Subject: Robot for levelling floor screed

We rent floor-laying machines to screed crews from 40 depots. They now trim semi-dry screed by hand with a straightedge, on their knees. We want a battery robot that trims and compacts the loose mortar to the plane of a rotating site laser, and would take 200 a year.

It has to follow the laser plane within ±2 mm and lay at least 40 m² an hour, not counting the moves between lanes. It works standing on screed laid minutes before, so it mustn't press on it harder than 40 kPa anywhere, whether it stands or moves. Crews start a room from boards, so it must work down to 50 mm below the surface it stands on, and lift clear to 80 mm above it to pass heaps.

Two people carry it upstairs, so 75 kg is the limit. On the floor it must drive itself through a clear door opening of 800 mm.

A charge has to last an 8 hour shift at a mean draw of 140 W. Our chargers are for 48 V lithium packs. On long days it should carry on from a site socket, but floors are wet, so nothing on board may exceed 60 V. The stop button must cut power to every drive, and nothing may drop when it does.

Rented machines get sand, cement slurry and little care. We need IP54. Whatever rubs in the mortar or on the floor must be replaceable in our depots with hand tools, without a press or puller.

We can pay about €18,000 each. Please show us which choices that figure drove.

The designer's answer:

**What the fresh floor and the doorway demand**

The mass budget is 65 kg, or 638 N. The head must hang out in front, so the battery goes on the rear wall. By the mass estimate the centre of mass then lies about 35 mm ahead of the chassis middle. The moving carriage and head, about 18 kg, shift it 78 mm sideways at the end of a sweep (18 × 280 / 65). That is the worst case for the floor.

**1. Tracks for the long way, feet for the short one.** Four wheels at 75 kg would each need 4,600 mm² of contact to stay under 40 kPa, and a hard wheel gets that only by sinking in. Tracks pointing forward would have to turn at each lane's end and scrub the new surface. So two belts run sideways, along the sweep, and carry the robot from lane to lane. Two feet lift it and set it forward. It also drives sideways through doors, where its depth counts: 770.5 mm from front tool to battery.

**2. Four cranks make the step.** Separate lifting and pushing actuators would need more drives. Four cranks of 25 mm throw form a parallelogram, so the feet stay level.
- The feet hang 35 mm up at rest. Each turn lifts the machine 15 mm and moves it 46 mm (2 × 25 × sin 113.6°).
- Torque at touchdown is 638 N × 22.9 mm = 14.6 N m. The worm gear motor gives 18 N m, and 30 at peak.
- One motor drives the rear cranks through a cross shaft, and toothed belts time the front ones. The price rules out a motor for each foot.
- Each foot is 320 × 62 mm, centred under its legs across, and reaches 40 mm further to the front than to the rear. The loaded one takes 400 N, a mean of 20 kPa. Its front edge sees about 26 kPa at mid-step. As the step ends the feet lie 23 mm further back, their middle 38 mm off the centre of mass, and the edge sees about 35 kPa (400 / (62 × 320) × (1 + 6 × 38 / 320)). That is without motion: at a turn a second the step's end brakes the machine at 0.9 m/s² (0.025 × (2π)² × sin 113.6°), which throws load forward, and the feet land at 0.14 m/s. The belts reach about 17 kPa.
- A foot of 280 × 77 mm, as long to the front as to the rear, would see about 43 kPa there (2 × 403 / (3 × 77 × 82)). The legs would stand 13 mm outside its middle, so it would be more if the pins let the foot tilt sideways. Stepping with the carriage centred would bring that foot to about 34 kPa, but the extra travel takes about 1.1 s a cycle, and the hourly area would be missed. More length at the front isn't to be had: at its foremost the foot clears the rear tool by 10 mm.

**3. Two tools, one motor.** The front tool trims. The rear one runs 1 mm lower on a 13 mm orbit and compacts. It covers a lane 678 mm wide, so the feet, 676 mm over their outer edges, stand on compacted screed, but for up to 4 mm at the edge between two steps. A second motor would add a drive, a fuse and a lead, so a 1:1 belt shares one 200 W motor: again the price decides. Hardened stainless soles take the wear.

**Holding the laser plane**

**4. The receiver rides on the head, between the two tools fore and aft.** On the chassis it would miss errors of the lift and beam. Here they fall inside the control loop.

**5. Ball screw lift.** A trapezoidal screw holds without a brake, but its play grows with constant correction. The 12 × 4 ball screw with a 0.32 N m motor gives about 450 N (2π × 0.32 × 0.9 / 0.004). The head weighs 108 N; the mortar's push of about 50 N acts upward and relieves the screw. The motor's brake holds it when power is off. Travel is 152 mm.

**6. Rack for the sweep.** A toothed belt needs end pulleys, which take travel or lengthen the beam. The rack's teeth face down, so grit falls out. The 24-tooth pinion, module 1.5, turns 3 N m into 167 N. Reaching 0.5 m/s in 0.1 s takes 90 N, and mortar drag is put at 50 N. Two size 15 rails 122.5 mm apart carry the overhang: 177 N × 171 mm = 30 N m, about 125 N a block against a rating of 11.4 kN.

**A frame without tooling**

**7. Plates and screws.** At 200 a year and this price, casting patterns don't pay, and a welded frame would need machining afterwards to true the rail seats. Side plates are 8 mm and the beam 10 mm, in 6061-T6. Rail and rack seats are milled in one set-up, against shoulders.

**Keeping slurry out**

**8. Track motors inside the rollers.** Each sits in a fixed, sealed tube within its drive roller and turns it through a pin-and-bush coupling. Its 12 N m gives 293 N at the belt's face. Acetal strips press the lower run flat and hold the belt's guide.

**9. Foam joints with stops.** Covers, boxes and lid squeeze their foam by a third, down to shims or spacers; on the tool box the gap is set by its position. Sealant closes the folded corners.

**Power and leads**

**10. 48 V on board.** A 25 Ah pack holds 1,200 Wh. A mains unit off the floor feeds 54.6 V to an inlet. The stop button works a two-channel relay that opens two contactors and drops the sweep and lift brakes. Five leads reach the carriage through an energy chain; three go down through the cabinet floor.

**Bought parts:** motors and drives, rails, rack, ball screw, bearings, seals, belts, receiver, battery and switchgear.

**How the pieces are made**
- Plates: laser cut, then drilled in jigs; milling is kept for what the laser can't hold, such as seats and pilots.
- Covers, boxes and cabinet: 5052 sheet, laser cut and mostly bent, with clinch nuts where sheet is too thin to tap.
- Rollers, shafts, housings and tools: turned, with bearing seats reached from the ends.
- The lift's end blocks and slider: milled from solid.
- Cable hood, cable clamp and display stand: sintered PA12, which needs no mould.
- Gaskets and wipers: laser cut from sheet.

**Order of assembly**
1. Build and tension each track on the bench.
2. Hang the tracks, cross shaft and deck between the side plates.
3. Fit crank housings, pulleys and timing belts; set the keyways of front and rear shafts parallel, tighten the front locking bushes, then close the side boxes.
4. Add cranks, legs and feet.
5. Fit beam, carriage, lift and head.
6. Wire the electrics panel on the bench, then mount cabinet, chain, lid and battery.

**Service**
- Sole: undo one cross screw, take the tool off, then undo three screws.
- Track belt: remove the outer bar and hangers. The drive hub's bearing slides off its 11.98 mm stub by hand, and the idler slides 22 mm inward to free the belt.

**Check against the brief**

| Target | Verdict |
|---|---|
| ±2 mm to the laser | To be tested; the receiver resolves 1 mm |
| 40 m²/h | Met by calculation: 46 × 651 mm in 2.4 s (1.0 step, 1.12 sweep, 0.25 for starts and stops) is 45 m²/h; a slower step may add 0.29 s at most |
| 40 kPa | Standing, met by calculation: about 35 kPa under a foot's front edge as a step ends, carriage at the end of its sweep. Stepping, not shown: braking and landing loads have to be worked out, and the cranks slowed to suit; whether the screed bears the feet's outer edges is to be tested |
| 50 mm below, 80 above | Met: 59 and 92 mm |
| 75 kg | Met by the mass budget of 65 kg; to be weighed |
| Two people carry it upstairs | Missed: held by its handles alone, it drops its front; a carrying bar for each side has to be worked out |
| 800 mm door | It fits: 770.5 mm, with 29 mm to spare in all; steering through is to be tested |
| 8 h at 140 W | Met only by a new pack, fully drained: 1,200 / 140 = 8.6 h. Below 1,120 Wh it misses, so a larger one must be chosen; the mean draw is to be tested |
| 48 V pack, site socket, 60 V limit | Met for the supply: 54.6 V at most; the voltage at the drives when they brake with the contactors open is to be tested. The carriage alone can give back 2.3 J (18 × 0.5² / 2), so a voltage clamp, not in the model yet, has to be sized |
| Stop cuts all drives, nothing drops | Provided by the circuit, the sweep and lift brakes and the step drive's worm gear; to be tested, and if the worm creeps, its motor needs a brake |
| IP54 | To be tested |
| Hand tools for wear parts | Met for soles, belts and strips, and for the feet, held by four screws each |
| €18,000 | Not costed, which must be done before release; it drove the shared tool motor, the single step motor and the untooled frame |

**Weak spots: all are open, and the last must be cured**
- The feet's outer edges come within 1 mm of the compacted lane's. Between two steps the round tool leaves that edge up to 5 mm further in (59 − √(59² − 23²)), so there the feet reach as much as 4 mm over looser screed. Whether the screed bears them there has to be tested; if it doesn't, the rear tool must be wider.
- The trimmed lane ends 50 mm inside the beam's near end. At the far end the motor's mounting reaches 15 mm past the beam, so about 65 mm is left. Crews finish these strips along walls by hand; the buyer has still to be asked about that.
- The orbiting tool, about 1.4 kg, shakes the head with some 50 N (1.4 × 0.013 × 52.4²). Its mark on the surface needs a test, and the tool a counterweight if it shows.
- The 800 mm door leaves little room for steering error: about 15 mm on each side if the robot enters centred, so how well it holds its line has to be tested.
- The handles lie behind the centre of mass, so each carrier holds a handle and an end of the beam. If both take only the handles on a stair, the front drops: each side needs a carrying bar with room for a hand before and behind the centre of mass, and its fixing, clear of the carriage and chain, has to be worked out.

The model below has only the handles, not these bars. I won't release it until it has them.

design.py (build123d, millimetres) builds the pieces and their assembly, and ends with product, the parts list, where each made piece names the folder of its shop programs. Its other words: bodies: what moves as one, the first standing still; joins: how the copies of a body hold; joints: a tree, each at 0 in the pose drawn; loops: pins that close a linkage; couples: gears, screws, belts and cables; rolls: how it runs on the floor; cables: drawn only; order: each copy with the way it comes from, and how far; show: about six seconds of the product at work; along: threaded on before the wire is fixed; yearly: how many are made in a year; spec: the ratings, loads, sizes and flows of such a product; drives: what moves each axis; tools: tool points with their payload. Part 1 of 5:

FILE: design.py
"""Screed levelling robot: two side-running tracks, crank feet that step it forward, a cross slide, a laser-guided lift and two rotating tools.

x points to the rear, y along the beam, z up; the origin is on the floor under the middle of the chassis.
"""
import math
from functools import cache
from typing import NamedTuple

from build123d import *


X, Y, Z = Vector(1, 0, 0), Vector(0, 1, 0), Vector(0, 0, 1)
SIDES = (-1, 1)  # near and far, or front and rear
SEAT_16, SEAT_22, SEAT_24, SEAT_28, SEAT_32, SEAL_SEAT = 15.99, 22, 23.99, 27.99, 31.99, 35  # seats of the bearings 688, 6900, 6901, 6001 and 6002, and of the shaft seal
HOUSING_PILOT, TRACK_PILOT, CROSS_PILOT, TOOL_PILOT, SERVO_PILOT, NUT_PILOT = 42, 22, 25, 40, 30, 24  # of the bearing housings, the reducers, the 40 mm servo flange and the ball nut
HUB_BORE, HUB_KEY, PIN_SEAT, BUSH_SEAT, PINION_BORE, PINION_KEY = 15, 5, 10, 14, 10, 3
LEAD_IN, SEAM = 0.5, 0.5  # chamfer on shaft ends and bores; gap at a folded corner
DOWEL_PLAY, DOWEL_SLOT = 0.03, 2  # a piece goes on to two dowels by a round hole and a slot, which is this much longer and points at the hole
FOAM_T, FOAM_GAP, SHIM_D = 1.5, 1, 8  # gaskets under the covers: a shim ring at each screw stops the cover when the foam is squeezed by a third
WIPER_T, WIPER_GRIP, WIPER_W = 1, 0.5, 6  # rubber rings that close the holes round hubs and collars: thickness, how much smaller the bore is, width
STANDOFF_D, STANDOFF_L = 7.1, 10  # clinch standoffs M4 and M5
BEARINGS = {688: (8, 16, 5), 6900: (10, 22, 6), 6901: (12, 24, 6), 6001: (12, 28, 8), 6002: (15, 32, 9), 6810: (50, 65, 7)}  # bore, outside, width

# Chassis
SIDE_HALF, SIDE_IN, SIDE_OUT, SIDE_LOW, SIDE_TOP = 186, 242, 250, 64, 192
SADDLE_X, SADDLE_TOP = (-81, 110), 207
BEVEL_DEEP, BEVEL_ANGLE = 6, 30  # the plates' inner lower edge leaves the belts 6.9, and 2.5 at the end of the take-up
BEVEL_H = BEVEL_DEEP / math.tan(math.radians(BEVEL_ANGLE))
DECK_X, DECK_TOP, DECK_T, DECK_DROP = (80, 184), 217, 3, 47
HANGER_T, HANGER_TOP, HANGER_EDGE = 8, 161, 235
TRACK_IN, TRACK_OUT = 35, 174  # between the hangers of one track
HANGER_X = (-TRACK_OUT - HANGER_T, -TRACK_IN, TRACK_IN - HANGER_T, TRACK_OUT)

# Tracks
ROLLER_Y, ROLLER_Z, ROLLER_D, TRACK_T, TRACK_W = 206, 41, 76, 3, 128
BAR_T, BAR_LOW, BAR_TOP = 4, 5, 83
TRACK_MID, TRACK_ROOM = (TRACK_IN + TRACK_OUT) / 2, TRACK_OUT - TRACK_IN - 2 * BAR_T
ROLLER_L, ROLLER_BORE, HUB_L, HUB_D = TRACK_ROOM - 2, 60, 15, 65  # each end takes a hub, or a bearing 6810 and its seal
TIE_Y, TAKE_UP = 160, 5  # the idler moves this far each way: enough for a belt 0.5% long or short, and for its bedding in
LET_BACK = 22  # with the outer bar off, the idler slides this far inward: the way over the rollers and the belt's guide is then 1050, and the shortest belt 1053
DOWEL_D, DOWEL_Z = 5, (72, 14)  # clock each drive hanger to its bar; the outer one has both, which centre the bar's seal on its bearing
BAR_DOWEL_HOLE = DOWEL_D + DOWEL_PLAY
IDLER_SEAL_W, HUB_SEAL = 7, (15, 21, 3)  # lip seals 12 x 28 x 7 outside each idler bearing, and in the outer bar before the drive hub's bearing
HUB_STUB, HUB_WASHER, HUB_PULL = 11.98, (15, 3), 0.3  # that bearing slides on to the hub's stub by hand, and an end washer clamps its inner ring, so that it can't creep; the stub ends this far short of the washer
HUB_CAP_D, HUB_CAP_T, HUB_CAP_CIRCLE, CAP_RING, CAP_RECESS = 45, 4, 35, (24, 2), 1.5  # a cap on an O-ring closes that bearing from outside
GUIDE_W, GUIDE_TIP, GUIDE_H, GROOVE_W = 8, 5, 5, 9  # K8 guide inside the belt, and its way in the rollers and between the wear strips
STRIP_HALF, STRIP_W, STRIP_T, STRIP_LOW = 166, (TRACK_ROOM - GROOVE_W) / 2, 8, TRACK_T + 0.1
STRIP_RAMP, RAMP_ANGLE, STRIP_WEAR = 5, 30, 1.5  # the nose at each end, and how far the screws lie under the face
BED_HALF, BED_T, BED_LOW, BED_H = 152, 3, STRIP_LOW + STRIP_T, 23
BED_Y = 8  # bed and strips lie toward the drive roller, and leave the idler room to slide back
SLEEVE_AF, SLEEVE_L, AXLE_WASHER = 19, 26, (18, 1.2)
TUBE_SEAT, TUBE_FLANGE_T, TUBE_WALL = 50, 5, 4  # each track's motor lies in a fixed tube inside the drive roller, out of the mortar
TRACK_MOTOR_FACE, TRACK_MOTOR_L, TRACK_MOTOR_SHAFT, TRACK_GLAND = 133, 123, 12, (33, 118)  # the gland: how far from the axis, and behind the face
DOG_L, DOG_CIRCLE, DOG_PIN, DOG_BUSH = 15, 34, 6, 10  # a pin-and-bush coupling, so that the reducer's shaft carries torque only

# Timing belts
BELT_PITCH, BELT_W, PULLEY_L = 5, 15, 20  # HTD 5M
BELT_LAND, BELT_BACK, BELT_TOOTH = 0.57, 1.17, ((1.5, 0), (0.8, 1.9))  # land and back from the pitch line; half widths and depths of a tooth
STEP_BELT_L, TOOL_BELT_L = 625, 360
JOCKEY_D, JOCKEY_W, JOCKEY_HUB, JOCKEY_THROW = 32, 18, 20, 3  # a roller on an eccentric tensions each belt from its back

# Step drive
CRANK_X, CRANK_Z, THROW, STEP_TEETH = 117.5, 140, 25, 30
HOUSING_Y, STEP_PULLEY_Y = 238, 263
BOX_X, BOX_Z, BOX_Y, BOX_T, BOX_RIM = (-152, 172), (84, 188), 287, 1.5, 14
BOX_FOOT = SIDE_OUT + FOAM_GAP
BOX_SCREW_AT = [(BOX_X[0] - 7, 102), (BOX_X[0] - 7, 170), (BOX_X[1] + 7, 125), (12, BOX_Z[0] - 7)]
STEP_HUB_D = 28  # of the rear pulley's hub and the front pulley's locking bush
BOX_TAB = (112, 138)  # the rear rim is short, and leaves the hanger screws free
CRANK_Y, CRANK_T, CRANK_W = 288, 12, 32
PINCH_AT, SLIT_W, NOTCH_W = 9, 2, 6  # a screw pinches the slit hub, and lies in a notch of the shaft, so that the crank can't come off
NOTCH_FLOOR = PINCH_AT - 2.75
BUSH_L, BUSH_FLANGE = 15, 1  # of the leg's bush, between the crank and the pin's head
PIN_D, PIN_HEAD, PIN_END_PLAY, FELT_T = 11.92, 18, 0.5, 3  # the pin has 0.08 of play in its bush, and a greased felt ring under its head keeps the grit out
LEG_Y, LEG_T, LEG_W, LEG_TOP, EYE_W, EYE_FOOT = CRANK_Y + CRANK_T + BUSH_FLANGE + 0.1, 12, 50, 133, 30, 8
FOOT_X, FOOT_W, FOOT_Z, FOOT_T = (-180, 140), 62, 35, 8  # longer at the front, where the weight presses as a step ends, and centred under the legs
WORM_Y, WORM_HALF, WORM_TOP, WORM_RISE = -170, 28, 57, 30  # size 30 worm reducer
ARM_L, ARM_ANGLE, ARM_T, ARM_BUSH = 70, 30, 8, 20  # the reducer rides on the cross shaft, and an arm with a rubber bush takes its torque

# Beam and carriage
BEAM_HALF, BEAM_FACE, BEAM_T, BEAM_TOP, BASE_REAR = 375, -81, 10, 356, -15
WINDOW_W, WINDOW_Z, WINDOW_PITCH = 66, (241, 300), 137.5
RAIL_Z, RAIL_L, BLOCK_Y = (225.5, 348), 740, 35
MODULE, PINION_TEETH, PINION_Y, PINION_Z = 1.5, 24, 84, 286.5
RACK_T, RACK_TOP, RACK_PITCH_Z = 15, 323, PINION_Z + MODULE * PINION_TEETH / 2
RAIL_W, SHOULDER_H = 15, 2  # rails and rack lie on milled seats, against these shoulders
SHOULDER_Z = ((RAIL_Z[0] + RAIL_W / 2, WINDOW_Z[0] - 4), (RACK_TOP, RAIL_Z[1] - RAIL_W / 2))
GUSSET_Y, GUSSET_T, GUSSET_TAB, GUSSET_RELIEF = 348, 12, 6, (4, 14)
GUSSET_REAR, GUSSET_TOP = -24, 285
EDGE_HOLE = (4.2, 8)  # diameter and depth of the holes in the ends of beam, base and carriage plate
STOP_W, STOP_H, STOP_T, STOP_Z = 15, 23, 18, {-1: PINION_Z, 1: 254.5}
BUFFER_X, BUFFER_D, BUFFER_L, SWEEP = -92.5, 15, 15, 280
BUFFER_Y = BEAM_HALF - STOP_W - SWEEP - BUFFER_L
RAIL_END_Y = 360  # the rail's end screws stand beyond the buffers' stroke, so that no block strikes them
GUARD_T, GUARD_HALF, GUARD_DEEP = 1.5, 23.5, 21  # round the pinion
MOTOR_PLATE_T, MOTOR_EAR, MESH_PLAY = 5, (26, 33), 0.75  # the cross motor's plate shifts this far each way to set the backlash
MOTOR_PLATE_AT = [(PINION_Y + y, PINION_Z + z) for y, z in ((-19, 26), (19, 26), (19, -26))]
CARRIAGE_REAR, CARRIAGE_T, CARRIAGE_HALF, CARRIAGE_Z = BEAM_FACE - 28, 12, 66, (207, 367)
CARRIAGE_FRONT = CARRIAGE_REAR - CARRIAGE_T
SPACER_AT = [(y, z) for y in (-30, 30) for z in (262, 318)]
HOME_Y, HOME_Z, HOME_GAP, TARGET_D = 42, 288, 2.5, 10  # at this gap the cross sensors see their steel targets, but not the aluminium beam
HOME_AT = [(s * HOME_Y, HOME_Z) for s in SIDES]
TARGETS = [(BEAM_FACE, s * (HOME_Y + SWEEP - 3), HOME_Z) for s in SIDES]

# Lift
BACK_X, BACK_HALF, BACK_Z = (-170, -160), 45, (208, 489)
SHELF_T, SHELF_REAR, SHELF_EAR = 8, -97, (-60, 20, 34)
CLAMP_X, CLAMP_Y, CLAMP_WAY, CLAMP_H, CLAMP_GRIP = (-146, -108), (-42, 34), (-30.5, 6), 14, 0.5
LIFT_Z, LIFT_HALF, LIFT_WEB, LIFT_SIDE, LIFT_WALL = (206, 495), 48, 8, 30, 3
LIFT_FACE = BACK_X[0] - LIFT_WEB
LIFT_RAIL_Y, LIFT_RAIL_L, LIFT_RAIL_Z, LIFT_BLOCK_Z = 29, 258, 349.5, (382, 425)
LIFT_RAIL_W, LIFT_SHOULDER = 12, (3, 1.5)  # both rails lie on one milled face, each against a shoulder: width, height
SCREW_X, SCREW_LEAD, LIFT_RANGE = -195, 4, (-127, 25)
END_FRONT, END_HALF, END_LOW, END_HIGH = -218, 44.5, 12, 14
SLIDER_Z, SLIDER_HALF, SLIDER_REAR = (362, 445), 44, LIFT_FACE - 13
MOUNT_W, MOUNT_FLANGE, MOUNT_FLANGE_T, MOUNT_TOP = 42, 50, 13, 570
SENSOR_X, SENSOR_Z, FLAG_Z, FLAG_T = -193, (434, 379, 281), 407, 8
SPARE_Z = (457, 314, 242)  # small holes in line with the sensors
FLOATING_Z, MOUNT_LIP, LOCK_SLEEVE_L = LIFT_Z[0] + 3, 4, 5
HEAD_DOWEL, HEAD_DOWEL_Z = (8, 20), (371, 428)  # these square the head to the slider
HEAD_DOWEL_HOLE = HEAD_DOWEL[0] + DOWEL_PLAY

# Head
HEAD_X, HEAD_HALF, HEAD_Z, HEAD_BACK_T, HEAD_TOP_T = (-359, -226), 55, (262, 608), 8, 6
HEAD_FRONT_T, HEAD_RETURN, HEAD_FOOT, HEAD_COVER_T = 2, 20, 43, 2.5
COVER_Y = HEAD_HALF + FOAM_GAP + HEAD_COVER_T
COVER_SCREW_AT = {s: [(-230, 395), (-230, 558), (-321, 267), (-250 if s < 0 else -302, 267)] for s in SIDES}
COVER_FRONT_AT = [(HEAD_X[0] + 9, z) for z in (395, 558)]
TOP_PAD_FRONT, TOP_PAD_T = -336, 6  # the top plate is thicker between front and back plate, and gives the covers' gaskets a land
RIM_FOAM_T, RIM_GAP, RIM_FOAM_W = 3, 2, 5  # gasket between the tool box and its deck
BREATHER_AT = (38, 508)
TOOL_DECK_T, TOOL_BOX_X, TOOL_BOX_LOW, TOOL_BOX_T = 6, (-436, -229), 176, 2
TOOL_DECK_Z = HEAD_Z[0] - TOOL_DECK_T
SPINDLE_X, SPINDLE_PLATE_Z, COLLAR_Z, COLLAR_D = (-390, -275), (188, 200), 164, 62
LAND_D, LAND_CONE = 20, (1.2, 2.6)  # the seal's land is hardened and ground; a cone of 25 degrees leads the lip on to it
FLINGER_D, FLINGER_T, FLINGER_RECESS, SEAL_W = 42, 2, 3, 7  # a flinger turns in a recess under the seal, and throws the slurry off
POST_AT = [(x, y) for x in (-422, -245) for y in (-43, 43)]
MOTOR_BLOCK_FRONT, MOTOR_BLOCK_TOP, TOOL_PULLEY_Z, TOOL_TEETH = -338, 282, 221, 24
TOOL_TOP, TOOL_LOW, TOOL_D, TOOL_SEAT, ORBIT, BAND = 139, 67, 92, 30, 13, 17
TOOL_BORES, TOOL_CROSS_Z, TOOL_GRIP = (17, 15), TOOL_TOP - BAND / 2, 6.5  # the seats differ, so that the tools can't change places
SOLE_Z, SOLE_T, SOLE_POCKET, SOLE_CIRCLE, SOLE_GRIP = (TOOL_LOW + 1, TOOL_LOW), 15, (58, 8), 73, 54  # the front tool runs 1 higher, and trims; the rear one orbits, and compacts
RECEIVER_X, RECEIVER_TOP, AERIAL_X = -319, 848, -248
HEAD_TOP = HEAD_Z[1] + HEAD_TOP_T
SOCKET_X, SOCKET_Z, ELBOW = (-300, -265), 540, (18, 30)  # sockets in the far cover; how far their angled plugs stand out and hang down

# Cabinet
CAB_X, CAB_HALF, CAB_TOP, CAB_T, CAB_RIM, CAB_RETURN = (-48, 230), 245, 452, 2, 22, 20
LID_TOP, LID_SKIRT, LID_OVER = 458, 16, 3
GASKET_T, LID_GAP = 6, LID_TOP - CAB_T - CAB_TOP  # spacers stop the lid when the foam is squeezed by a third
VENT_AT, VENT_W, FAN_PITCH = (149, 316), 98, 71.5
HANDLE_X, HANDLE_Z = (-28, 78), 393  # each carrier's other hand takes the end of the beam: the centre of mass lies between the two
HANDLE_PLATE, FLOOR_PAD = (126, 50, 6), (42, 32, 6)  # spread the weight into the sheet when the robot is carried
CAB_PAD, CAB_PAD_AT = (36, 20, 4), (204, 233)
INLET_AT, FUSE_AT = (129, 392), (31, 315)
STOP_AT, POWER_AT, START_AT = (189, -190), (172, -158), (135, -160)
TRAY_FRONT, TRAY_Y, TRAY_Z, TRAY_LIP = -105, (-232, 330), 384, 18
CHAIN_X, CHAIN_W, CHAIN_H, CHAIN_WALL, LEAD_D = -79, 43, 18, 4, 6  # the energy chain that rolls in the tray, and its five leads
CHAIN_BEND = 168  # where its bend starts with the carriage in the middle: at the end of the sweep the loop stays inside the beam's length
HOOD_X, HOOD_Y, HOOD_TOP, ENTRY_AT, COVER_T = TRAY_FRONT + 5, (-222, -177), 429, (-200, 405), 1.5
STAND_X, STAND_HALF, STAND_H, DISPLAY_TILT = (39, 86), 30, (32, 41), 18
BATTERY_SIZE, BATTERY_Z, CRADLE_T, BATTERY_PAD = (102, 180, 210), 228, 2, 6  # four pads stop the pack at its screw holes
BATTERY_X = CAB_X[1] + CRADLE_T
ISOLATOR_AT, PACK_SOCKET_AT = (150, 400), (130, 330)  # on the rear wall
ISOLATOR_BODY, ISOLATOR_PLATE, ISOLATOR_HOLES = (58, 62), (64, 6), 48  # a 32 A cam switch: across and deep
PANEL_Z, PANEL_T, PANEL_X, PANEL_HALF, DROP_AT = DECK_TOP + STANDOFF_L, 4, (-29, 208), 214, (25, -80)
PANEL_TOP, PAD_TOP = PANEL_Z + PANEL_T, DECK_TOP + CAB_T + FLOOR_PAD[2]
STANDOFF_SHIFT, PANEL_NOTCH = 12, 6  # the panel stands on its own standoffs, this far behind the floor screws, and is notched this far round them
BOARD_SIZE, BOARD_AT, BOARD_HOLES, BOARD_LIFT = (100, 120), (150, -125), (90, 110), 10
DRIVE_AT = [(27, y) for y in (-180, -140, -20, 20, 60, 100)]  # sweep, lift, tools, step, rear track, front track
UNITS = {  # name: middle, size
    "Converter": ((10, 165), (60, 70, 28)),
    "Contactor": ((175, -40), (40, 30, 58)),
    "Second contactor": ((175, 0), (40, 30, 58)),
    "Safety relay": ((145, 40), (100, 22.5, 110)),
    "Fuse block": ((155, 130), (80, 50, 35)),
    "Charging diode": ((125, 185), (50, 25, 20)),
    "Bus terminal": ((105, -40), (44, 28, 32)),
    "Tilt sensor": ((62, 160), (26, 60, 22)),
    "Drive fuse block": ((148, 78), (90, 40, 35)),
    "Precharge relay": ((113, -13), (34, 16, 40)),
    "Precharge resistor": ((113, 12), (28, 16, 15)),
}
PLUGS = {"supply": (-25, 53), "power switch": (0, 53), "contactor": (25, 53), "fan": (43, 30), "stop": (43, 5), "brakes": (43, -20), "display": (10, -53), "carriage": (-43, -20), "bus": (-43, 20)}  # on the board


# ---------------------------------------------------------------- modelling helpers
def at(origin, z_dir=Z, x_dir=None):
    """A place: its origin, the way of its z axis and, if it matters, of its x axis."""
    return Location(Plane(origin=origin, z_dir=z_dir, x_dir=x_dir))


def block(xs, ys, zs, mode=Mode.ADD):
    """A box between two x, two y and two z."""
    with Locations(Pos(sum(xs) / 2, sum(ys) / 2, sum(zs) / 2)):
        Box(abs(xs[1] - xs[0]), abs(ys[1] - ys[0]), abs(zs[1] - zs[0]), mode=mode)


def rod(d, start, way, length, mode=Mode.ADD):
    """A cylinder from start along way."""
    with Locations(at(start, way)):
        Cylinder(d / 2, length, align=(Align.CENTER, Align.CENTER, Align.MIN), mode=mode)


def pierce(d, start, way, length):
    rod(d, start, way, length, Mode.SUBTRACT)


def fitted_bore(d, mouth, way, length, through=False):
    """A bore with a lead-in at its mouth; through: at its far end too."""
    r, c = d / 2, LEAD_IN
    far = [(r, c - length), (r + c, -length)] if through else [(r, -length)]
    cut_at([at(mouth, -way)], [(0, 0), (r + c, 0), (r, -c), *far, (0, -length)])


def dowel_slot(width, mouth, depth, lead_in=0):
    """An upright slot from its mouth toward -x."""
    with BuildSketch(Plane(origin=mouth, x_dir=Z, z_dir=X), mode=Mode.PRIVATE) as slot:
        SlotCenterToCenter(DOWEL_SLOT, width)
    extrude(slot.sketch, depth, dir=-X, mode=Mode.SUBTRACT)
    if lead_in:
        edges = BuildPart._get_context().edges(Select.LAST)
        chamfer(edges.group_by(Axis.X)[-1], lead_in)


def edge_hole(mouth, way):
    d, depth = EDGE_HOLE
    cut_at([at(mouth, -way)], [(0, 0), (d / 2, 0), (d / 2, -depth), (0, -depth - 0.3 * d)])


def both(half):
    return (-half, half)


def outline(*corners):
    """A face through corners (u, v) or (u, v, radius)."""
    face = Face(Wire.make_polygon([c[:2] for c in corners]))
    for u, v, radius in (c for c in corners if len(c) == 3):
        face = face.fillet_2d(radius, [min(face.vertices(), key=lambda p: math.hypot(p.X - u, p.Y - v))])
    return face


def frame(us, vs, radius=2):
    """A rectangular face with round corners."""
    return outline((us[0], vs[0], radius), (us[1], vs[0], radius), (us[1], vs[1], radius), (us[0], vs[1], radius))


def circle(d, count, first=45):
    """Points on a bolt circle."""
    return [(d / 2 * math.cos(a), d / 2 * math.sin(a)) for a in (math.radians(first + 360 * k / count) for k in range(count))]


def grid(u, v):
    return [(a * u / 2, b * v / 2) for a in SIDES for b in SIDES]


def flange(t, start, end, back, up, height, wider=0):
    """A right-angle bend of inner radius t and its leg. start, end: the outer corner; back: toward the parent face; wider: how far the leg runs on past each end."""
    start, along = Vector(start), Vector(end) - Vector(start)
    section = Plane(origin=start, x_dir=back, z_dir=back.cross(up))
    with BuildSketch(section, mode=Mode.PRIVATE) as bend:
        with Locations((2 * t, 2 * t)):
            Circle(2 * t)
            Circle(t, mode=Mode.SUBTRACT)
        Rectangle(2 * t, 2 * t, align=Align.MIN, mode=Mode.INTERSECT)
    extrude(bend.sketch, along.length, dir=along.normalized())
    for low, more in ((2 * t, 0), (3 * t, wider)):
        a, b = start - along.normalized() * more + up * low, start + along + along.normalized() * more + up * height + back * t
        block(*zip(a, b))


class Round(NamedTuple):
    """A turned piece along z from 0: steps (diameter, length) outside and inside, grooves (diameter, z, width), the chamfer at z = 0, and cones {(outer step, end): (rise, run)} that lead a seal's lip on."""
    outside: list
    inside: list = []
    grooves: list = []
    nose: float = LEAD_IN
    cones: dict = {}

    @property
    def length(self):
        return sum(step[1] for step in self.outside)

    def side(self, inner=False):
        """The outer or inner profile as (radius, z), with its edges chamfered."""
        steps, way, points, z = self.inside if inner else self.outside, -1 if inner else 1, [], 0
        for k, (d, length) in enumerate(steps):
            for end, other in ((0, k - 1), (1, k + 1)):
                free = not 0 <= other < len(steps) or way * (d - steps[other][0]) >= 2.5
                c = free * (self.nose if (k, end, inner) == (0, 0, False) else LEAD_IN)
                rise, run = (c, c) if inner else self.cones.get((k, end), (c, c))
                edge = [(d / 2 - way * rise, z + end * length), (d / 2, z + end * length + (-run if end else run))][not rise:]
                points += edge[::-1] if end else edge
            z += length
        return points


def turned(shape):
    """Revolves a Round in the part being built."""
    with BuildSketch(Plane.XZ, mode=Mode.PRIVATE) as section:
        add(outline(*shape.side(), *(shape.side(True)[::-1] or [(0, shape.length), (0, 0)])))
        for d, z, width in shape.grooves:
            with Locations((d / 2, z)):
                Rectangle(d, width, align=Align.MIN, mode=Mode.SUBTRACT)
    revolve(section.sketch, Axis.Z)


KEY_DEPTH = {3: (1.8, 1.4), 4: (2.5, 1.8), 5: (3, 2.3)}  # DIN 6885: in the shaft, in the hub


def key_seat(d, width, z, length):
    """A keyway in a shaft along z, toward +x."""
    with BuildSketch(Plane.YZ.offset(d / 2 - KEY_DEPTH[width][0]), mode=Mode.PRIVATE) as slot:
        with Locations((0, z)):
            SlotOverall(length, width, rotation=90)
    extrude(slot.sketch, width, dir=X, mode=Mode.SUBTRACT)


def keyed_bore(d, width, zs):
    """A bore along z with a keyway toward +x."""
    pierce(d, (0, 0, zs[0]), Z, zs[1] - zs[0])
    block((0, d / 2 + KEY_DEPTH[width][1]), both(width / 2), zs, Mode.SUBTRACT)


def key_at(shaft, d, width, z):
    return shaft * at((d / 2 - KEY_DEPTH[width][0], 0, z), X, Z)


# ---------------------------------------------------------------- screws: each row of them stands once, and gives its holes to the pieces
CAP, BUTTON, SUNK, GRUB = "ISO4762", "ISO7380", "ISO10642", "ISO4026"
PITCH = {3: 0.5, 4: 0.7, 5: 0.8, 6: 1, 8: 1.25}
CLEARANCE = {3: 3.4, 4: 4.5, 5: 5.5, 6: 6.6}
CLINCH = {4: (5.4, 7.9), 5: (6.4, 8.7)}  # shank, body


class Row(NamedTuple):
    """Like screws: grip is what they pass through, seats are (point under the head, way out), sheet is the thickness that carries their clinch nuts."""
    kind: str
    d: int
    length: float
    grip: float
    seats: list
    sheet: float = 0

    def places(self, depth=0):
        return [at(Vector(p) - way * depth, way) for p, way in self.seats]


def on(place, points, z=0, way=Z):
    """Seats at points (x, y) of a place."""
    plane = Plane(place)
    return [(plane.from_local_coords((x, y, z)), plane.from_local_coords(way) - plane.origin) for x, y in points]


def reached(name, place):
    """The seats of a row, in the coordinates of the part being built, whose screws come near it."""
    row, box = ROWS[name], BuildPart._get_context().part.bounding_box()
    seats = [place.inverse() * seat for seat in row.places()]
    near = lambda p: all(lo - 1 <= v <= hi + 1 for lo, v, hi in zip(box.min, p, box.max))
    return [s for s in seats if any(near((s * Pos(0, 0, -k)).position) for k in range(int(row.length) + 1))]


def clear_for(*names, place=Pos(), sink=0):
    """Clearance holes, countersunk where the screw is; sink: how far its seat lies under the face."""
    for name in names:
        row = ROWS[name]
        r, head = CLEARANCE[row.d] / 2, 1.12 * row.d
        mouth = [(0, sink), (head + sink, sink), (r, r - head)] if row.kind == SUNK else [(0, sink), (row.d, sink), (row.d, 0), (r, 0)] if sink else [(0, 0), (r, 0)]
        cut_at(reached(name, place), [*mouth, (r, -row.grip), (0, -row.grip)])


def tap_for(*names, place=Pos(), through=0):
    """Tapped holes, blind or through that thickness; or the holes of the clinch nuts."""
    for name in names:
        row = ROWS[name]
        r, pitch, top = CLINCH[row.d][0] / 2 if row.sheet else row.d / 2, PITCH[row.d], -row.grip
        if row.kind == GRUB:  # from outside down to the bore
            top, side = 20, [(r, -row.length - 1.5), (0, -row.length - 1.5)]
        elif row.sheet or through:
            side = [(r, top - (row.sheet or through)), (0, top - (row.sheet or through))]
        else:
            end, core = -math.ceil(row.length + 1.5 * pitch), r - pitch / 2
            side = [(r, end), (core, end), (core, end - 2), (0, end - 2 - 0.6 * core)]
        cut_at(reached(name, place), [(0, top), (r, top), *side])


def cut_at(seats, profile):
    tool = Solid.revolve(Plane.XZ * outline(*profile), 360, Axis.Z)
    add([tool.moved(seat) for seat in seats], mode=Mode.SUBTRACT)


def threads_for(name, count, place=Pos(), depth=None):
    """The tapped holes of a bought part that the first screws of a row go into."""
    row = ROWS[name]
    ends = lambda seat: [list((place.inverse() * seat * Pos(0, 0, -z)).position) for z in (row.grip, row.grip + depth if depth else math.ceil(row.length + 1.5 * PITCH[row.d]))]
    return [dict(zip(("from", "to"), ends(seat)), male=False, d=row.d, pitch=PITCH[row.d]) for seat in row.places()[:count]]


def thread(male, d, pitch, z0, z1):
    return {"male": male, "d": d, "pitch": pitch, "from": [0, 0, z0], "to": [0, 0, z1]}


# ---------------------------------------------------------------- places of the pieces that repeat
def pitch_radius(teeth):
    return teeth * BELT_PITCH / (2 * math.pi)


def belt_way(teeth, centres, length):
    """A belt round two like pulleys, its upper run pressed in by a jockey: its legs as (length, curvature) from the foot of the first pulley, and the jockey's height."""
    r, back, dip = pitch_radius(teeth), JOCKEY_D / 2 + BELT_BACK, 0.3
    for _ in range(40):  # the angle at which the run dips
        run = (centres / 2 - (r + back) * math.sin(dip)) / math.cos(dip)
        legs = [(centres, 0), (r * (math.pi + dip), 1 / r), (run, 0), (2 * back * dip, -1 / back), (run, 0), (r * (math.pi + dip), 1 / r)]
        dip += (length - sum(leg for leg, _ in legs)) / centres
    return legs, (r + back) * math.cos(dip) - run * math.sin(dip)


def roller_ends(y):
    return [at((s * TRACK_MID + e * ROLLER_L / 2, y, ROLLER_Z), -e * X) for s in SIDES for e in SIDES]


def drum_axes(x):
    """On each drive roller's axis, x from the middle of the machine, and pointing outward."""
    return [at((s * x, ROLLER_Y, ROLLER_Z), s * X, Z) for s in SIDES]


def crank_axes(y):
    """Front near, front far, rear near, rear far."""
    return [at((e * CRANK_X, s * y, CRANK_Z), s * Y, Z) for e in SIDES for s in SIDES]


def lift_axis(z, way=Z):
    return at((SCREW_X, 0, z), way, X)


def spindle_axes(z):
    return [at((x, 0, z), Z, -Y) for x in SPINDLE_X]


def tool_axis(k, z):
    """Of the front or the rear tool; the rear one stands off its spindle."""
    return spindle_axes(z)[k] * Pos(0, -k * ORBIT, 0)


STEP_BELT, TOOL_BELT = (STEP_TEETH, 2 * CRANK_X, STEP_BELT_L), (TOOL_TEETH, SPINDLE_X[1] - SPINDLE_X[0], TOOL_BELT_L)
STEP_JOCKEYS = [at((0, s * SIDE_OUT, CRANK_Z + belt_way(*STEP_BELT)[1]), s * Y, X) for s in SIDES]
TOOL_JOCKEY = Pos(sum(SPINDLE_X) / 2, belt_way(*TOOL_BELT)[1], SPINDLE_PLATE_Z[1])
STEP_JOCKEY_FOOT, TOOL_JOCKEY_FOOT = [start + (PULLEY_L - JOCKEY_W) / 2 for start in (STEP_PULLEY_Y - SIDE_OUT, TOOL_PULLEY_Z - SPINDLE_PLATE_Z[1])]
TUBE_START, ROLLER_START, ROLLER_END = TRACK_IN - HANGER_T - TUBE_FLANGE_T, TRACK_MID - ROLLER_L / 2, TRACK_MID + ROLLER_L / 2
MOTOR_TUBES, TRACK_MOTORS, DOGS, DRIVE_HUBS = map(drum_axes, (TUBE_START, TRACK_MOTOR_FACE, TRACK_MOTOR_FACE + TUBE_WALL + 1, ROLLER_END - HUB_L))
HUB_CAPS, HUB_WASHERS = drum_axes(TRACK_OUT + HANGER_T), drum_axes(TRACK_OUT + BEARINGS[6901][2])
AXLE_START, AXLE_END = 2, TRACK_OUT + HANGER_T + 5
AXLES = [at((s * AXLE_START, -ROLLER_Y, ROLLER_Z), s * X, Y) for s in SIDES]
SLEEVES = [at((s * (TRACK_IN - HANGER_T - SLEEVE_L - 0.2), -ROLLER_Y, ROLLER_Z), s * X, s * Y) for s in SIDES]
OUTER_BARS = [Pos(-TRACK_OUT, 0, 0), Pos(TRACK_OUT - BAR_T, 0, 0)]
INNER_BARS = [Pos(-TRACK_IN - BAR_T, 0, 0), Pos(TRACK_IN, 0, 0)]
BAR_STANDOFFS = [at((s * TRACK_MID + e * TRACK_ROOM / 2, -TIE_Y, ROLLER_Z), e * X) for s in SIDES for e in SIDES]
BEDS = [Pos(s * TRACK_MID, BED_Y, BED_LOW) for s in SIDES]
STRIPS = [Pos(s * TRACK_MID + e * (GROOVE_W + STRIP_W) / 2, BED_Y, STRIP_LOW) for s in SIDES for e in SIDES]
LEGS = [at((e * CRANK_X, s * (LEG_Y + LEG_T / 2), 0), Z, -s * X) for e in SIDES for s in SIDES]
FEET = [Pos(0, -2 * LEG_Y - LEG_T, 0), Pos()]
WORM = Pos(CRANK_X, WORM_Y, CRANK_Z)
ARM = at((CRANK_X, WORM_Y - WORM_HALF, CRANK_Z), -Y, (-X).rotate(Axis.Y, -ARM_ANGLE))
ARM_EYE = (ARM * Pos(ARM_L, 0, 0)).position
TORQUE_PIN_AT = at((ARM_EYE.X, -SIDE_IN, ARM_EYE.Z), Y)
RAILS = [at((BEAM_FACE, 0, z), -X, Y) for z in RAIL_Z]
BLOCKS = [rail * Pos(y, 0, 0) for rail in RAILS for y in both(BLOCK_Y)]
GUSSETS = [Pos(0, y, 0) for y in (-GUSSET_Y - GUSSET_T, GUSSET_Y)]
STOPS = [Pos(BEAM_FACE, s * (BEAM_HALF - STOP_W / 2), STOP_Z[s]) for s in SIDES]
BUFFER_BLOCKS = [Pos(CARRIAGE_REAR, s * (BUFFER_Y - STOP_W / 2), STOP_Z[s]) for s in SIDES]
CROSS_MOTOR = at((CARRIAGE_REAR, PINION_Y, PINION_Z), X, Z)
PINION = CROSS_MOTOR * Pos(0, 0, MOTOR_PLATE_T + 1)
LIFT_RAILS = [at((LIFT_FACE, y, LIFT_RAIL_Z), -X, Z) for y in both(LIFT_RAIL_Y)]
LIFT_BLOCKS = [rail * Pos(z - LIFT_RAIL_Z, 0, 0) for rail in LIFT_RAILS for z in LIFT_BLOCK_Z]
SENSORS = [at((SENSOR_X, -LIFT_HALF, z), -Y, X) for z in SENSOR_Z]
TOOL_MOTOR = at((SPINDLE_X[1], 0, MOTOR_BLOCK_TOP), -Z, -X)
RECEIVER = Pos(RECEIVER_X, 0, HEAD_TOP)
VENTS = [at((VENT_AT[0], s * CAB_HALF, VENT_AT[1]), s * Y, -s * X) for s in SIDES]
FAN = VENTS[1] * Pos(0, 0, -CAB_T - 25)
HANDLES = [at((sum(HANDLE_X) / 2, s * CAB_HALF, HANDLE_Z), s * Y, -s * X) for s in SIDES]
DISPLAY = at((STAND_X[1], 0, LID_TOP), X.rotate(Axis.Y, -DISPLAY_TILT), Y)
DRIVES, DRIVE_SIZE = [Pos(x, y, PANEL_TOP) for x, y in DRIVE_AT], (86, 28, 100)
DRIVE_PLUGS = (-20, 0, 7, 22, -30, -10)  # motor, CAN in and out, 48 V, encoder, 24 V for the brake
BOARD = Pos(*BOARD_AT, PANEL_TOP + BOARD_LIFT)
BATTERY = Pos(BATTERY_X, 0, BATTERY_Z)
TRAY_TOP, SHELF_TOP = TRAY_Z + CAB_T, BACK_Z[1] + SHELF_T
BRACKET_Y = SHELF_EAR[1:]
BRACKETS = [Pos(CHAIN_X, sum(BRACKET_Y) / 2, z) for z in (SHELF_TOP, TRAY_TOP)]  # the chain's moving end, and its fixed end
ISOLATOR = at((CAB_X[1], *ISOLATOR_AT), X, Z)
JUNCTION, JUNCTION_SIZE = at((-185, LIFT_HALF, 365), Y, X), (26, 70, 13)  # on the far side of the lift
LIFT_COUPLING, LIFT_COUPLING_SIZE = lift_axis(MOUNT_TOP - 42), (8, 25, 30)  # bore, diameter, length
TOOL_COUPLING, TOOL_COUPLING_SIZE = at((SPINDLE_X[1], 0, TOOL_PULLEY_Z + PULLEY_L + 1), Z, -X), (12, 32, 28)
WORM_HUB = at(WORM.position, Y, Z)
PANEL_PARTS = {  # name: place on the outside of its wall, thread, wall
    "Stop button": (at((*STOP_AT, LID_TOP)), 22, CAB_T),
    "DC inlet": (at((INLET_AT[0], -CAB_HALF, INLET_AT[1]), -Y, X), 22, CAB_T),
    "Battery socket": (at((CAB_X[1], *PACK_SOCKET_AT), X, Z), 22, CAB_T),
    "Power switch": (at((*POWER_AT, LID_TOP)), 12, CAB_T),
    "Start button": (at((*START_AT, LID_TOP)), 12, CAB_T),
    "Fuse holder": (at((FUSE_AT[0], -CAB_HALF, FUSE_AT[1]), -Y, X), 12, CAB_T),
    "Aerial": (at((AERIAL_X, 0, HEAD_TOP)), 12, HEAD_TOP_T + TOP_PAD_T),
    "Tool socket": (at((SOCKET_X[0], COVER_Y, SOCKET_Z), Y, -Z), 22, HEAD_COVER_T),
    "Receiver socket": (at((SOCKET_X[1], COVER_Y, SOCKET_Z), Y, -Z), 12, HEAD_COVER_T),
    "Breather": (at((HEAD_X[0], *BREATHER_AT), -X, Z), 12, HEAD_FRONT_T),
}
GROMMETS = [at((*DROP_AT, DECK_TOP), Z, X), at((CAB_X[0], *ENTRY_AT), X, Y)]
GROMMET_HOLE, FLOOR_WAYS, WALL_WAYS = 32, circle(14, 3, 0), sorted(circle(16, 5, 90))  # the plugs pass the holes, and the slit grommets go round the leads afterwards
LEAD_HOLE, DISPLAY_LEAD_X = 12, STAND_X[0] + 24


def unit_feet(middle, size):
    """The two screws of a boxed unit, on its longer axis."""
    along = X if size[0] > size[1] else Y
    return [(Vector(*middle, PANEL_TOP + 2) + along * e * (max(size[:2]) / 2 + 6), Z) for e in SIDES]


def coupling_seats(place, bore, d, length):
    """A screw across the slit of each hub."""
    return [seat for z in (6, length - 6) for seat in on(place, [((bore + d) / 4, 4.5)], z, Y)]


FLOOR_AT = [(x, s * 205) for x in (-22, 165) for s in SIDES]
STANDOFF_AT = [(x + STANDOFF_SHIFT, y) for x, y in FLOOR_AT]
LID_SCREW_AT = [(x, s * (CAB_HALF - 12)) for s in SIDES for x in (10, 195)] + [(x - e * 11, y) for e, x in zip(SIDES, CAB_X) for y in both(80)]
WASHER_T = {4: 0.8, 5: 2, 6: 1.6}  # ISO 7089; DIN 7349 for M5
ROWS = {
    # tracks and chassis
    "Track motor screw": Row(SUNK, 4, 12, TUBE_WALL, [p for m in TRACK_MOTORS for p in on(m, circle(35, 4), TUBE_WALL)]),
    "Tube screw": Row(CAP, 4, 12, TUBE_FLANGE_T, [p for m in MOTOR_TUBES for p in on(m, circle(60, 4), 0, -Z)]),
    "Dog set screw": Row(GRUB, 4, 16, 0, [p for m in DOGS for p in on(m, [(-22, 0)], DOG_L / 2, -X)]),
    "Strip screw": Row(SUNK, 4, 12, STRIP_T - STRIP_WEAR, [p for m in STRIPS for p in on(m, [(0, y) for y in (-130, 0, 130)], STRIP_WEAR, -Z)], BED_T),
    "Outer bed screw": Row(SUNK, 4, 10, BAR_T, [((s * TRACK_OUT, y, BED_LOW + 16), s * X) for s in SIDES for y in (-125, 0, 125)], BED_T),
    "Inner bed screw": Row(BUTTON, 4, 10, BAR_T, [((s * TRACK_IN, y, BED_LOW + 16), -s * X) for s in SIDES for y in (-125, 0, 125)], BED_T),
    "Tie screw": Row(BUTTON, 6, 25, HANGER_T + BAR_T, [((s * TRACK_MID + e * (TRACK_ROOM / 2 + BAR_T + HANGER_T), TIE_Y, ROLLER_Z), e * X) for s in SIDES for e in SIDES]),
    "Bar screw": Row(BUTTON, 5, 12, BAR_T + HANGER_T + WASHER_T[5] - STANDOFF_L, [p for m in BAR_STANDOFFS for p in on(m, [(0, 0)], BAR_T + HANGER_T + WASHER_T[5])]),
    "Hub screw": Row(SUNK, 4, 12, HUB_WASHER[1] + HUB_PULL, [p for m in HUB_WASHERS for p in on(m, [(0, 0)], HUB_WASHER[1])]),
    "Hub cap screw": Row(SUNK, 3, 16, HUB_CAP_T + HANGER_T, [p for m in HUB_CAPS for p in on(m, circle(HUB_CAP_CIRCLE, 4), HUB_CAP_T)]),
    "Tension screw": Row(BUTTON, 4, 35, HANGER_EDGE - ROLLER_Y - 6, [((x + HANGER_T / 2, -HANGER_EDGE, ROLLER_Z), -Y) for x in HANGER_X]),
    "Sleeve set screw": Row(GRUB, 4, 4, 0, [p for m in SLEEVES for p in on(m, [(0, 10)], SLEEVE_L / 2, Y)]),
    "Hanger screw": Row(SUNK, 4, 20, SIDE_OUT - SIDE_IN, [((x + HANGER_T / 2, s * SIDE_OUT, z), s * Y) for s in SIDES for x in HANGER_X for z in (100, 150)]),
    "Deck screw": Row(SUNK, 5, 16, SIDE_OUT - SIDE_IN, [((x, s * SIDE_OUT, z), s * Y) for s in SIDES for x, z in ((101, 197), (158, 180))], DECK_T),
    "Blanking screw": Row(CAP, 4, 6, 0, [((-157, s * (SIDE_IN + SIDE_OUT) / 2, SIDE_TOP), Z) for s in SIDES]),
    "Saddle screw": Row(BUTTON, 4, 6, 0, [((-72, s * SIDE_OUT, 197), s * Y) for s in SIDES]),  # blanks a spare hole
    # step drive
    "Housing screw": Row(CAP, 4, 12, 5, [p for m in crank_axes(SIDE_OUT) for p in on(m, circle(52, 4), 5)]),
    "Worm screw": Row(CAP, 6, 16, ARM_T, on(at(ARM.position, -Y, X), circle(65, 4), ARM_T)),
    "Torque pin screw": Row(BUTTON, 6, 20, SIDE_OUT - SIDE_IN, on(TORQUE_PIN_AT, [(0, 0)], SIDE_IN - SIDE_OUT, -Z)),
    "Step jockey screw": Row(CAP, 6, 30, 23, [p for m in STEP_JOCKEYS for p in on(m, [(JOCKEY_THROW, 0)], 23)]),
    "Worm set screw": Row(GRUB, 5, 5, 0, on(WORM_HUB, [(-12.5, 0)], 35, -X)),
    "Side box screw": Row(BUTTON, 4, 10, BOX_T + FOAM_GAP, [((x, s * (BOX_FOOT + BOX_T), z), s * Y) for s in SIDES for x, z in BOX_SCREW_AT]),
    "Pinch screw": Row(CAP, 5, 30, (CRANK_W + SLIT_W) / 2, [p for m in crank_axes(CRANK_Y) for p in on(m, [(-PINCH_AT, CRANK_W / 2)], CRANK_T / 2, Y)]),
    "Pin set screw": Row(GRUB, 5, 8, 0, [p for m in crank_axes(CRANK_Y) for p in on(m, [(THROW, 13)], CRANK_T / 2, Y)]),
    "Eye screw": Row(CAP, 4, 16, EYE_FOOT, [p for m in LEGS for p in on(m, [(-20, 0), (20, 0)], LEG_TOP + EYE_FOOT)]),
    "Foot screw": Row(SUNK, 5, 20, FOOT_T, [p for m in LEGS for p in on(m, [(-15, 0), (15, 0)], FOOT_Z, -Z)]),
    # beam and carriage
    "Beam screw": Row(CAP, 5, 20, DECK_TOP - SADDLE_TOP, [((BEAM_FACE + BEAM_T / 2, s * y, SADDLE_TOP), -Z) for s in SIDES for y in range(30, BEAM_HALF, 60)]),
    "Base screw": Row(SUNK, 4, 16, DECK_TOP - SADDLE_TOP, [((x, s * (SIDE_IN + SIDE_OUT) / 2, DECK_TOP), Z) for s in SIDES for x in (-61, -43, -25)]),
    "Gusset screw": Row(CAP, 5, 16, GUSSET_TAB, [seat for g in GUSSETS for seat in (((BEAM_FACE + BEAM_T + GUSSET_TAB, g.position.Y + GUSSET_T / 2, 277), X), ((-31, g.position.Y + GUSSET_T / 2, DECK_TOP + GUSSET_TAB), Z))]),
    "Rail screw": Row(CAP, 4, 16, 9.7, [p for m in RAILS for p in on(m, [(60 * k, 0) for k in range(-6, 7)], 9.7)]),
    "Rail end screw": Row(CAP, 4, 8, 0, [((BEAM_FACE - SHOULDER_H, y, 336), -X) for y in both(RAIL_END_Y)]),  # its head keeps a loose block on the rail
    "Rack screw": Row(CAP, 5, 20, RACK_T - 5, [((BEAM_FACE - RACK_T + 5, 100 * k + 50, 314), -X) for k in range(-4, 4)]),
    "Stop screw": Row(CAP, 4, 25, STOP_T, [(m.position + Vector(-STOP_T, 0, z), -X) for m in STOPS for z in both(6)]),
    "Block screw": Row(CAP, 4, 16, CARRIAGE_T, [p for m in BLOCKS for p in on(m, grid(26, 26), 28 + CARRIAGE_T)]),
    "Buffer block screw": Row(CAP, 4, 20, CARRIAGE_T, [(m.position + Vector(-CARRIAGE_T, 0, z), -X) for m in BUFFER_BLOCKS for z in both(6)]),
    "Cross motor screw": Row(BUTTON, 4, 12, MOTOR_PLATE_T + GUARD_T, on(CROSS_MOTOR, circle(34, 4), MOTOR_PLATE_T + GUARD_T)),
    "Motor plate screw": Row(CAP, 4, 18, CARRIAGE_T + WASHER_T[4], [((CARRIAGE_FRONT - WASHER_T[4], y, z), -X) for y, z in MOTOR_PLATE_AT]),
    "Pinion set screw": Row(GRUB, 4, 5, 0, on(PINION, [(-10, 0)], 5, -X)),
    "Spacer screw": Row(SUNK, 6, 60, CARRIAGE_FRONT - BACK_X[0], [((BACK_X[0], y, z), -X) for y, z in SPACER_AT]),
    # lift
    "Shelf screw": Row(SUNK, 4, 16, SHELF_T, [((sum(BACK_X) / 2, y, SHELF_TOP), Z) for y in (-35, 0, 35)]),
    "Clamp screw": Row(CAP, 4, 25, 10 + SHELF_T, [((x, y, SHELF_TOP + 10), Z) for x, y in ((-138, -36), (-114, -36), (-125, 28))]),
    "Lift base screw": Row(SUNK, 5, 16, LIFT_WEB, [((LIFT_FACE, y, z), -X) for y in both(12) for z in (240, 335, 462)]),
    "Lift rail screw": Row(CAP, 3, 10, 3.5, [p for m in LIFT_RAILS for p in on(m, [(50 * k, 0) for k in range(-2, 3)], 3.5)]),
    "End block screw": Row(SUNK, 4, 20, LIFT_WEB, [((BACK_X[0], y, z), X) for y in both(33) for z in (LIFT_Z[0] + END_LOW / 2, LIFT_Z[1] - END_HIGH / 2)]),
    "Slider screw": Row(CAP, 3, 30, 27, [p for m in LIFT_BLOCKS for p in on(m, grid(15, 20), 13 + 27)]),
    "Ball nut screw": Row(CAP, 4, 20, 10, on(lift_axis(SLIDER_Z[0] - 10), circle(32, 4), 0, -Z)),
    "Mount screw": Row(CAP, 4, 20, END_HIGH, on(lift_axis(LIFT_Z[1] - END_HIGH), grid(24, 30), 0, -Z)),
    "Lift motor screw": Row(CAP, 4, 16, 5, on(lift_axis(MOUNT_TOP), circle(46, 2, -45), 5)),
    "Sensor screw": Row(SUNK, 3, 10, 7, [p for m in SENSORS for p in on(m, [(0, -8), (0, 8)], 7)]),
    "Junction screw": Row(BUTTON, 3, 16, JUNCTION_SIZE[2], on(JUNCTION, [(-6, -28), (-6, 28)], JUNCTION_SIZE[2])),
    "Lift coupling screw": Row(CAP, 3, 10, 5, coupling_seats(LIFT_COUPLING, *LIFT_COUPLING_SIZE)),
    "Flag screw": Row(CAP, 3, 25, 17, [((-209, -SLIDER_HALF - 17, FLAG_Z + FLAG_T / 2), -Y)]),
    # head
    "Head screw": Row(CAP, 5, 16, HEAD_BACK_T, [((HEAD_X[1] - HEAD_BACK_T, y, z), -X) for y, z in ((-37, sum(SLIDER_Z) / 2), (37, sum(SLIDER_Z) / 2), (-8, 438), (8, 438))]),
    "Collar screw": Row(CAP, 4, 20, SPINDLE_PLATE_Z[1] - SPINDLE_PLATE_Z[0], [p for m in spindle_axes(SPINDLE_PLATE_Z[1]) for p in on(m, circle(52, 4))]),
    "Lower post screw": Row(CAP, 5, 25, SPINDLE_PLATE_Z[1] - SPINDLE_PLATE_Z[0], [((x, y, SPINDLE_PLATE_Z[0]), -Z) for x, y in POST_AT]),

    "Upper post screw": Row(SUNK, 5, 16, TOOL_DECK_T, [((x, y, HEAD_Z[0]), Z) for x, y in POST_AT]),
    "Tool motor screw": Row(CAP, 5, 35, MOTOR_BLOCK_TOP - TOOL_DECK_Z, on(TOOL_MOTOR, circle(52, 4), MOTOR_BLOCK_TOP - TOOL_DECK_Z)),
    "Tool coupling screw": Row(CAP, 3, 12, 5, coupling_seats(TOOL_COUPLING, *TOOL_COUPLING_SIZE)),
    "Head back screw": Row(SUNK, 5, 20, HEAD_BACK_T, [((HEAD_X[1], y, 272), X) for y in both(31)]),
    "Spindle set screw": Row(GRUB, 4, 6, 0, [p for m in spindle_axes(TOOL_PULLEY_Z) for p in on(m, [(-13.5, 0)], PULLEY_L / 2, -X)]),
    "Tool jockey screw": Row(CAP, 6, 25, SPINDLE_PLATE_Z[1] - SPINDLE_PLATE_Z[0], on(TOOL_JOCKEY, [(JOCKEY_THROW, 0)], SPINDLE_PLATE_Z[0] - SPINDLE_PLATE_Z[1], -Z)),
    "Tool screw": Row(CAP, 5, 20, TOOL_GRIP, [p for m, bore in zip(spindle_axes(TOOL_CROSS_Z), TOOL_BORES) for p in on(m, [(-bore / 2 - TOOL_GRIP, 0)], 0, -X)]),
    "Sole screw": Row(CAP, 5, 60, SOLE_GRIP, [p for k, z in enumerate(SOLE_Z) for p in on(tool_axis(k, z + SOLE_T), circle(SOLE_CIRCLE, 3, 0), SOLE_GRIP)]),
    "Tool box screw": Row(BUTTON, 6, 16, TOOL_BOX_T + WASHER_T[6], [((-329, s * (HEAD_HALF + WASHER_T[6]), sum(SPINDLE_PLATE_Z) / 2), s * Y) for s in SIDES]),
    "Head foot screw": Row(CAP, 4, 8, HEAD_FRONT_T, [((HEAD_X[0] - 8, y, HEAD_Z[0] + HEAD_FRONT_T), Z) for y in (-39, -13, 13, 39)]),
    "Top front screw": Row(CAP, 4, 12, HEAD_TOP_T, [((HEAD_X[0] + 9, y, HEAD_TOP), Z) for y in (-44, -33, 33, 44)], HEAD_FRONT_T),
    "Top rear screw": Row(BUTTON, 4, 16, HEAD_TOP_T, [((HEAD_X[1] - HEAD_BACK_T / 2, y, HEAD_TOP), Z) for y in both(40)]),
    "Receiver screw": Row(CAP, 4, 20, HEAD_TOP_T + TOP_PAD_T, on(RECEIVER, circle(50, 3, 0), -HEAD_TOP_T - TOP_PAD_T, -Z)),
    "Cover front screw": Row(BUTTON, 4, 10, COVER_Y - HEAD_HALF, [((x, s * COVER_Y, z), s * Y) for s in SIDES for x, z in COVER_FRONT_AT], HEAD_FRONT_T),
    "Cover screw": Row(BUTTON, 4, 10, COVER_Y - HEAD_HALF, [((x, s * COVER_Y, z), s * Y) for s in SIDES for x, z in COVER_SCREW_AT[s]]),
    # cabinet
    "Wall screw": Row(BUTTON, 4, 8, CAB_T, [((x, s * (CAB_HALF - 13), z), e * X) for s in SIDES for e, x in zip(SIDES, CAB_X) for z in (250, 350)], CAB_T),
    "Rear wall screw": Row(BUTTON, 4, 8, CAB_T, [((CAB_X[1], s * y, DECK_TOP + 18), X) for s in SIDES for y in (110, 200)], CAB_T),
    "Front floor screw": Row(CAP, 5, 20, PAD_TOP - DECK_TOP, [((x, y, PAD_TOP), Z) for x, y in FLOOR_AT[:2]]),
    "Rear floor screw": Row(CAP, 5, 16, PAD_TOP - DECK_TOP, [((x, y, PAD_TOP), Z) for x, y in FLOOR_AT[2:]], DECK_T),
    "Panel screw": Row(BUTTON, 4, 12, PANEL_T, [((x, y, PANEL_TOP), Z) for x, y in STANDOFF_AT]),
    "Unit screw": Row(BUTTON, 4, 6, 2, [p for m in DRIVE_AT for p in unit_feet(m, DRIVE_SIZE)] + [p for unit in UNITS.values() for p in unit_feet(*unit)]),
    "Isolator screw": Row(BUTTON, 4, 16, ISOLATOR_PLATE[1] + CAB_T, on(ISOLATOR, grid(ISOLATOR_HOLES, ISOLATOR_HOLES), ISOLATOR_PLATE[1])),
    "Board screw": Row(CAP, 3, 16, BOARD_LIFT + 1.6, on(BOARD, grid(*BOARD_HOLES), 1.6)),
    "Vent screw": Row(BUTTON, 4, 10, CAB_T, on(VENTS[0], grid(FAN_PITCH, FAN_PITCH), -CAB_T, -Z)),
    "Fan screw": Row(CAP, 4, 35, CAB_T + 25, on(FAN, grid(FAN_PITCH, FAN_PITCH), 0, -Z)),
    "Handle screw": Row(CAP, 5, 16, CAB_T + HANDLE_PLATE[2], [((x, s * (CAB_HALF - CAB_T - HANDLE_PLATE[2]), HANDLE_Z), -s * Y) for s in SIDES for x in HANDLE_X]),
    "Tray screw": Row(BUTTON, 4, 8, CAB_T, [((CAB_X[0] - CAB_T, y, TRAY_Z - 10), -X) for y in (-212, 20, 212)], CAB_T),
    "Hood screw": Row(CAP, 4, 12, 6, [((CAB_X[0] - 6, y, HOOD_TOP + 5), -X) for y in (HOOD_Y[0] + 8, HOOD_Y[1] - 8)], CAB_T),
    "Hood cover screw": Row(BUTTON, 4, 8, COVER_T, [((x, HOOD_Y[0] - COVER_T, 413), -Y) for x in (-94, -73)]),
    "Bracket screw": Row(SUNK, 4, 12, SHELF_T, on(BRACKETS[0], [(-11, 0), (11, 0)], -SHELF_T, -Z)),
    "Tray bracket screw": Row(BUTTON, 4, 6, CAB_T, on(BRACKETS[1], [(-11, 0), (11, 0)], -CAB_T, -Z)),
    "Cradle screw": Row(BUTTON, 5, 10, CRADLE_T, [((BATTERY_X, y, z), X) for y in both(60) for z in (260, 410)], CAB_T),
    "Battery screw": Row(CAP, 6, 12, CRADLE_T, [((BATTERY_X + 35, s * (BATTERY_SIZE[1] / 2 + CRADLE_T), 400), s * Y) for s in SIDES]),
    "Stand screw": Row(BUTTON, 4, 8, CAB_T, [((STAND_X[0] + 22, y, LID_TOP - CAB_T), -Z) for y in both(22)]),
    "Display screw": Row(CAP, 3, 25, 20, on(DISPLAY, [(-20, 30), (20, 30)], -20, -Z)),
    "Lid screw": Row(BUTTON, 4, 12, CAB_T + LID_GAP, [((x, y, LID_TOP), Z) for x, y in LID_SCREW_AT], CAB_T),
}
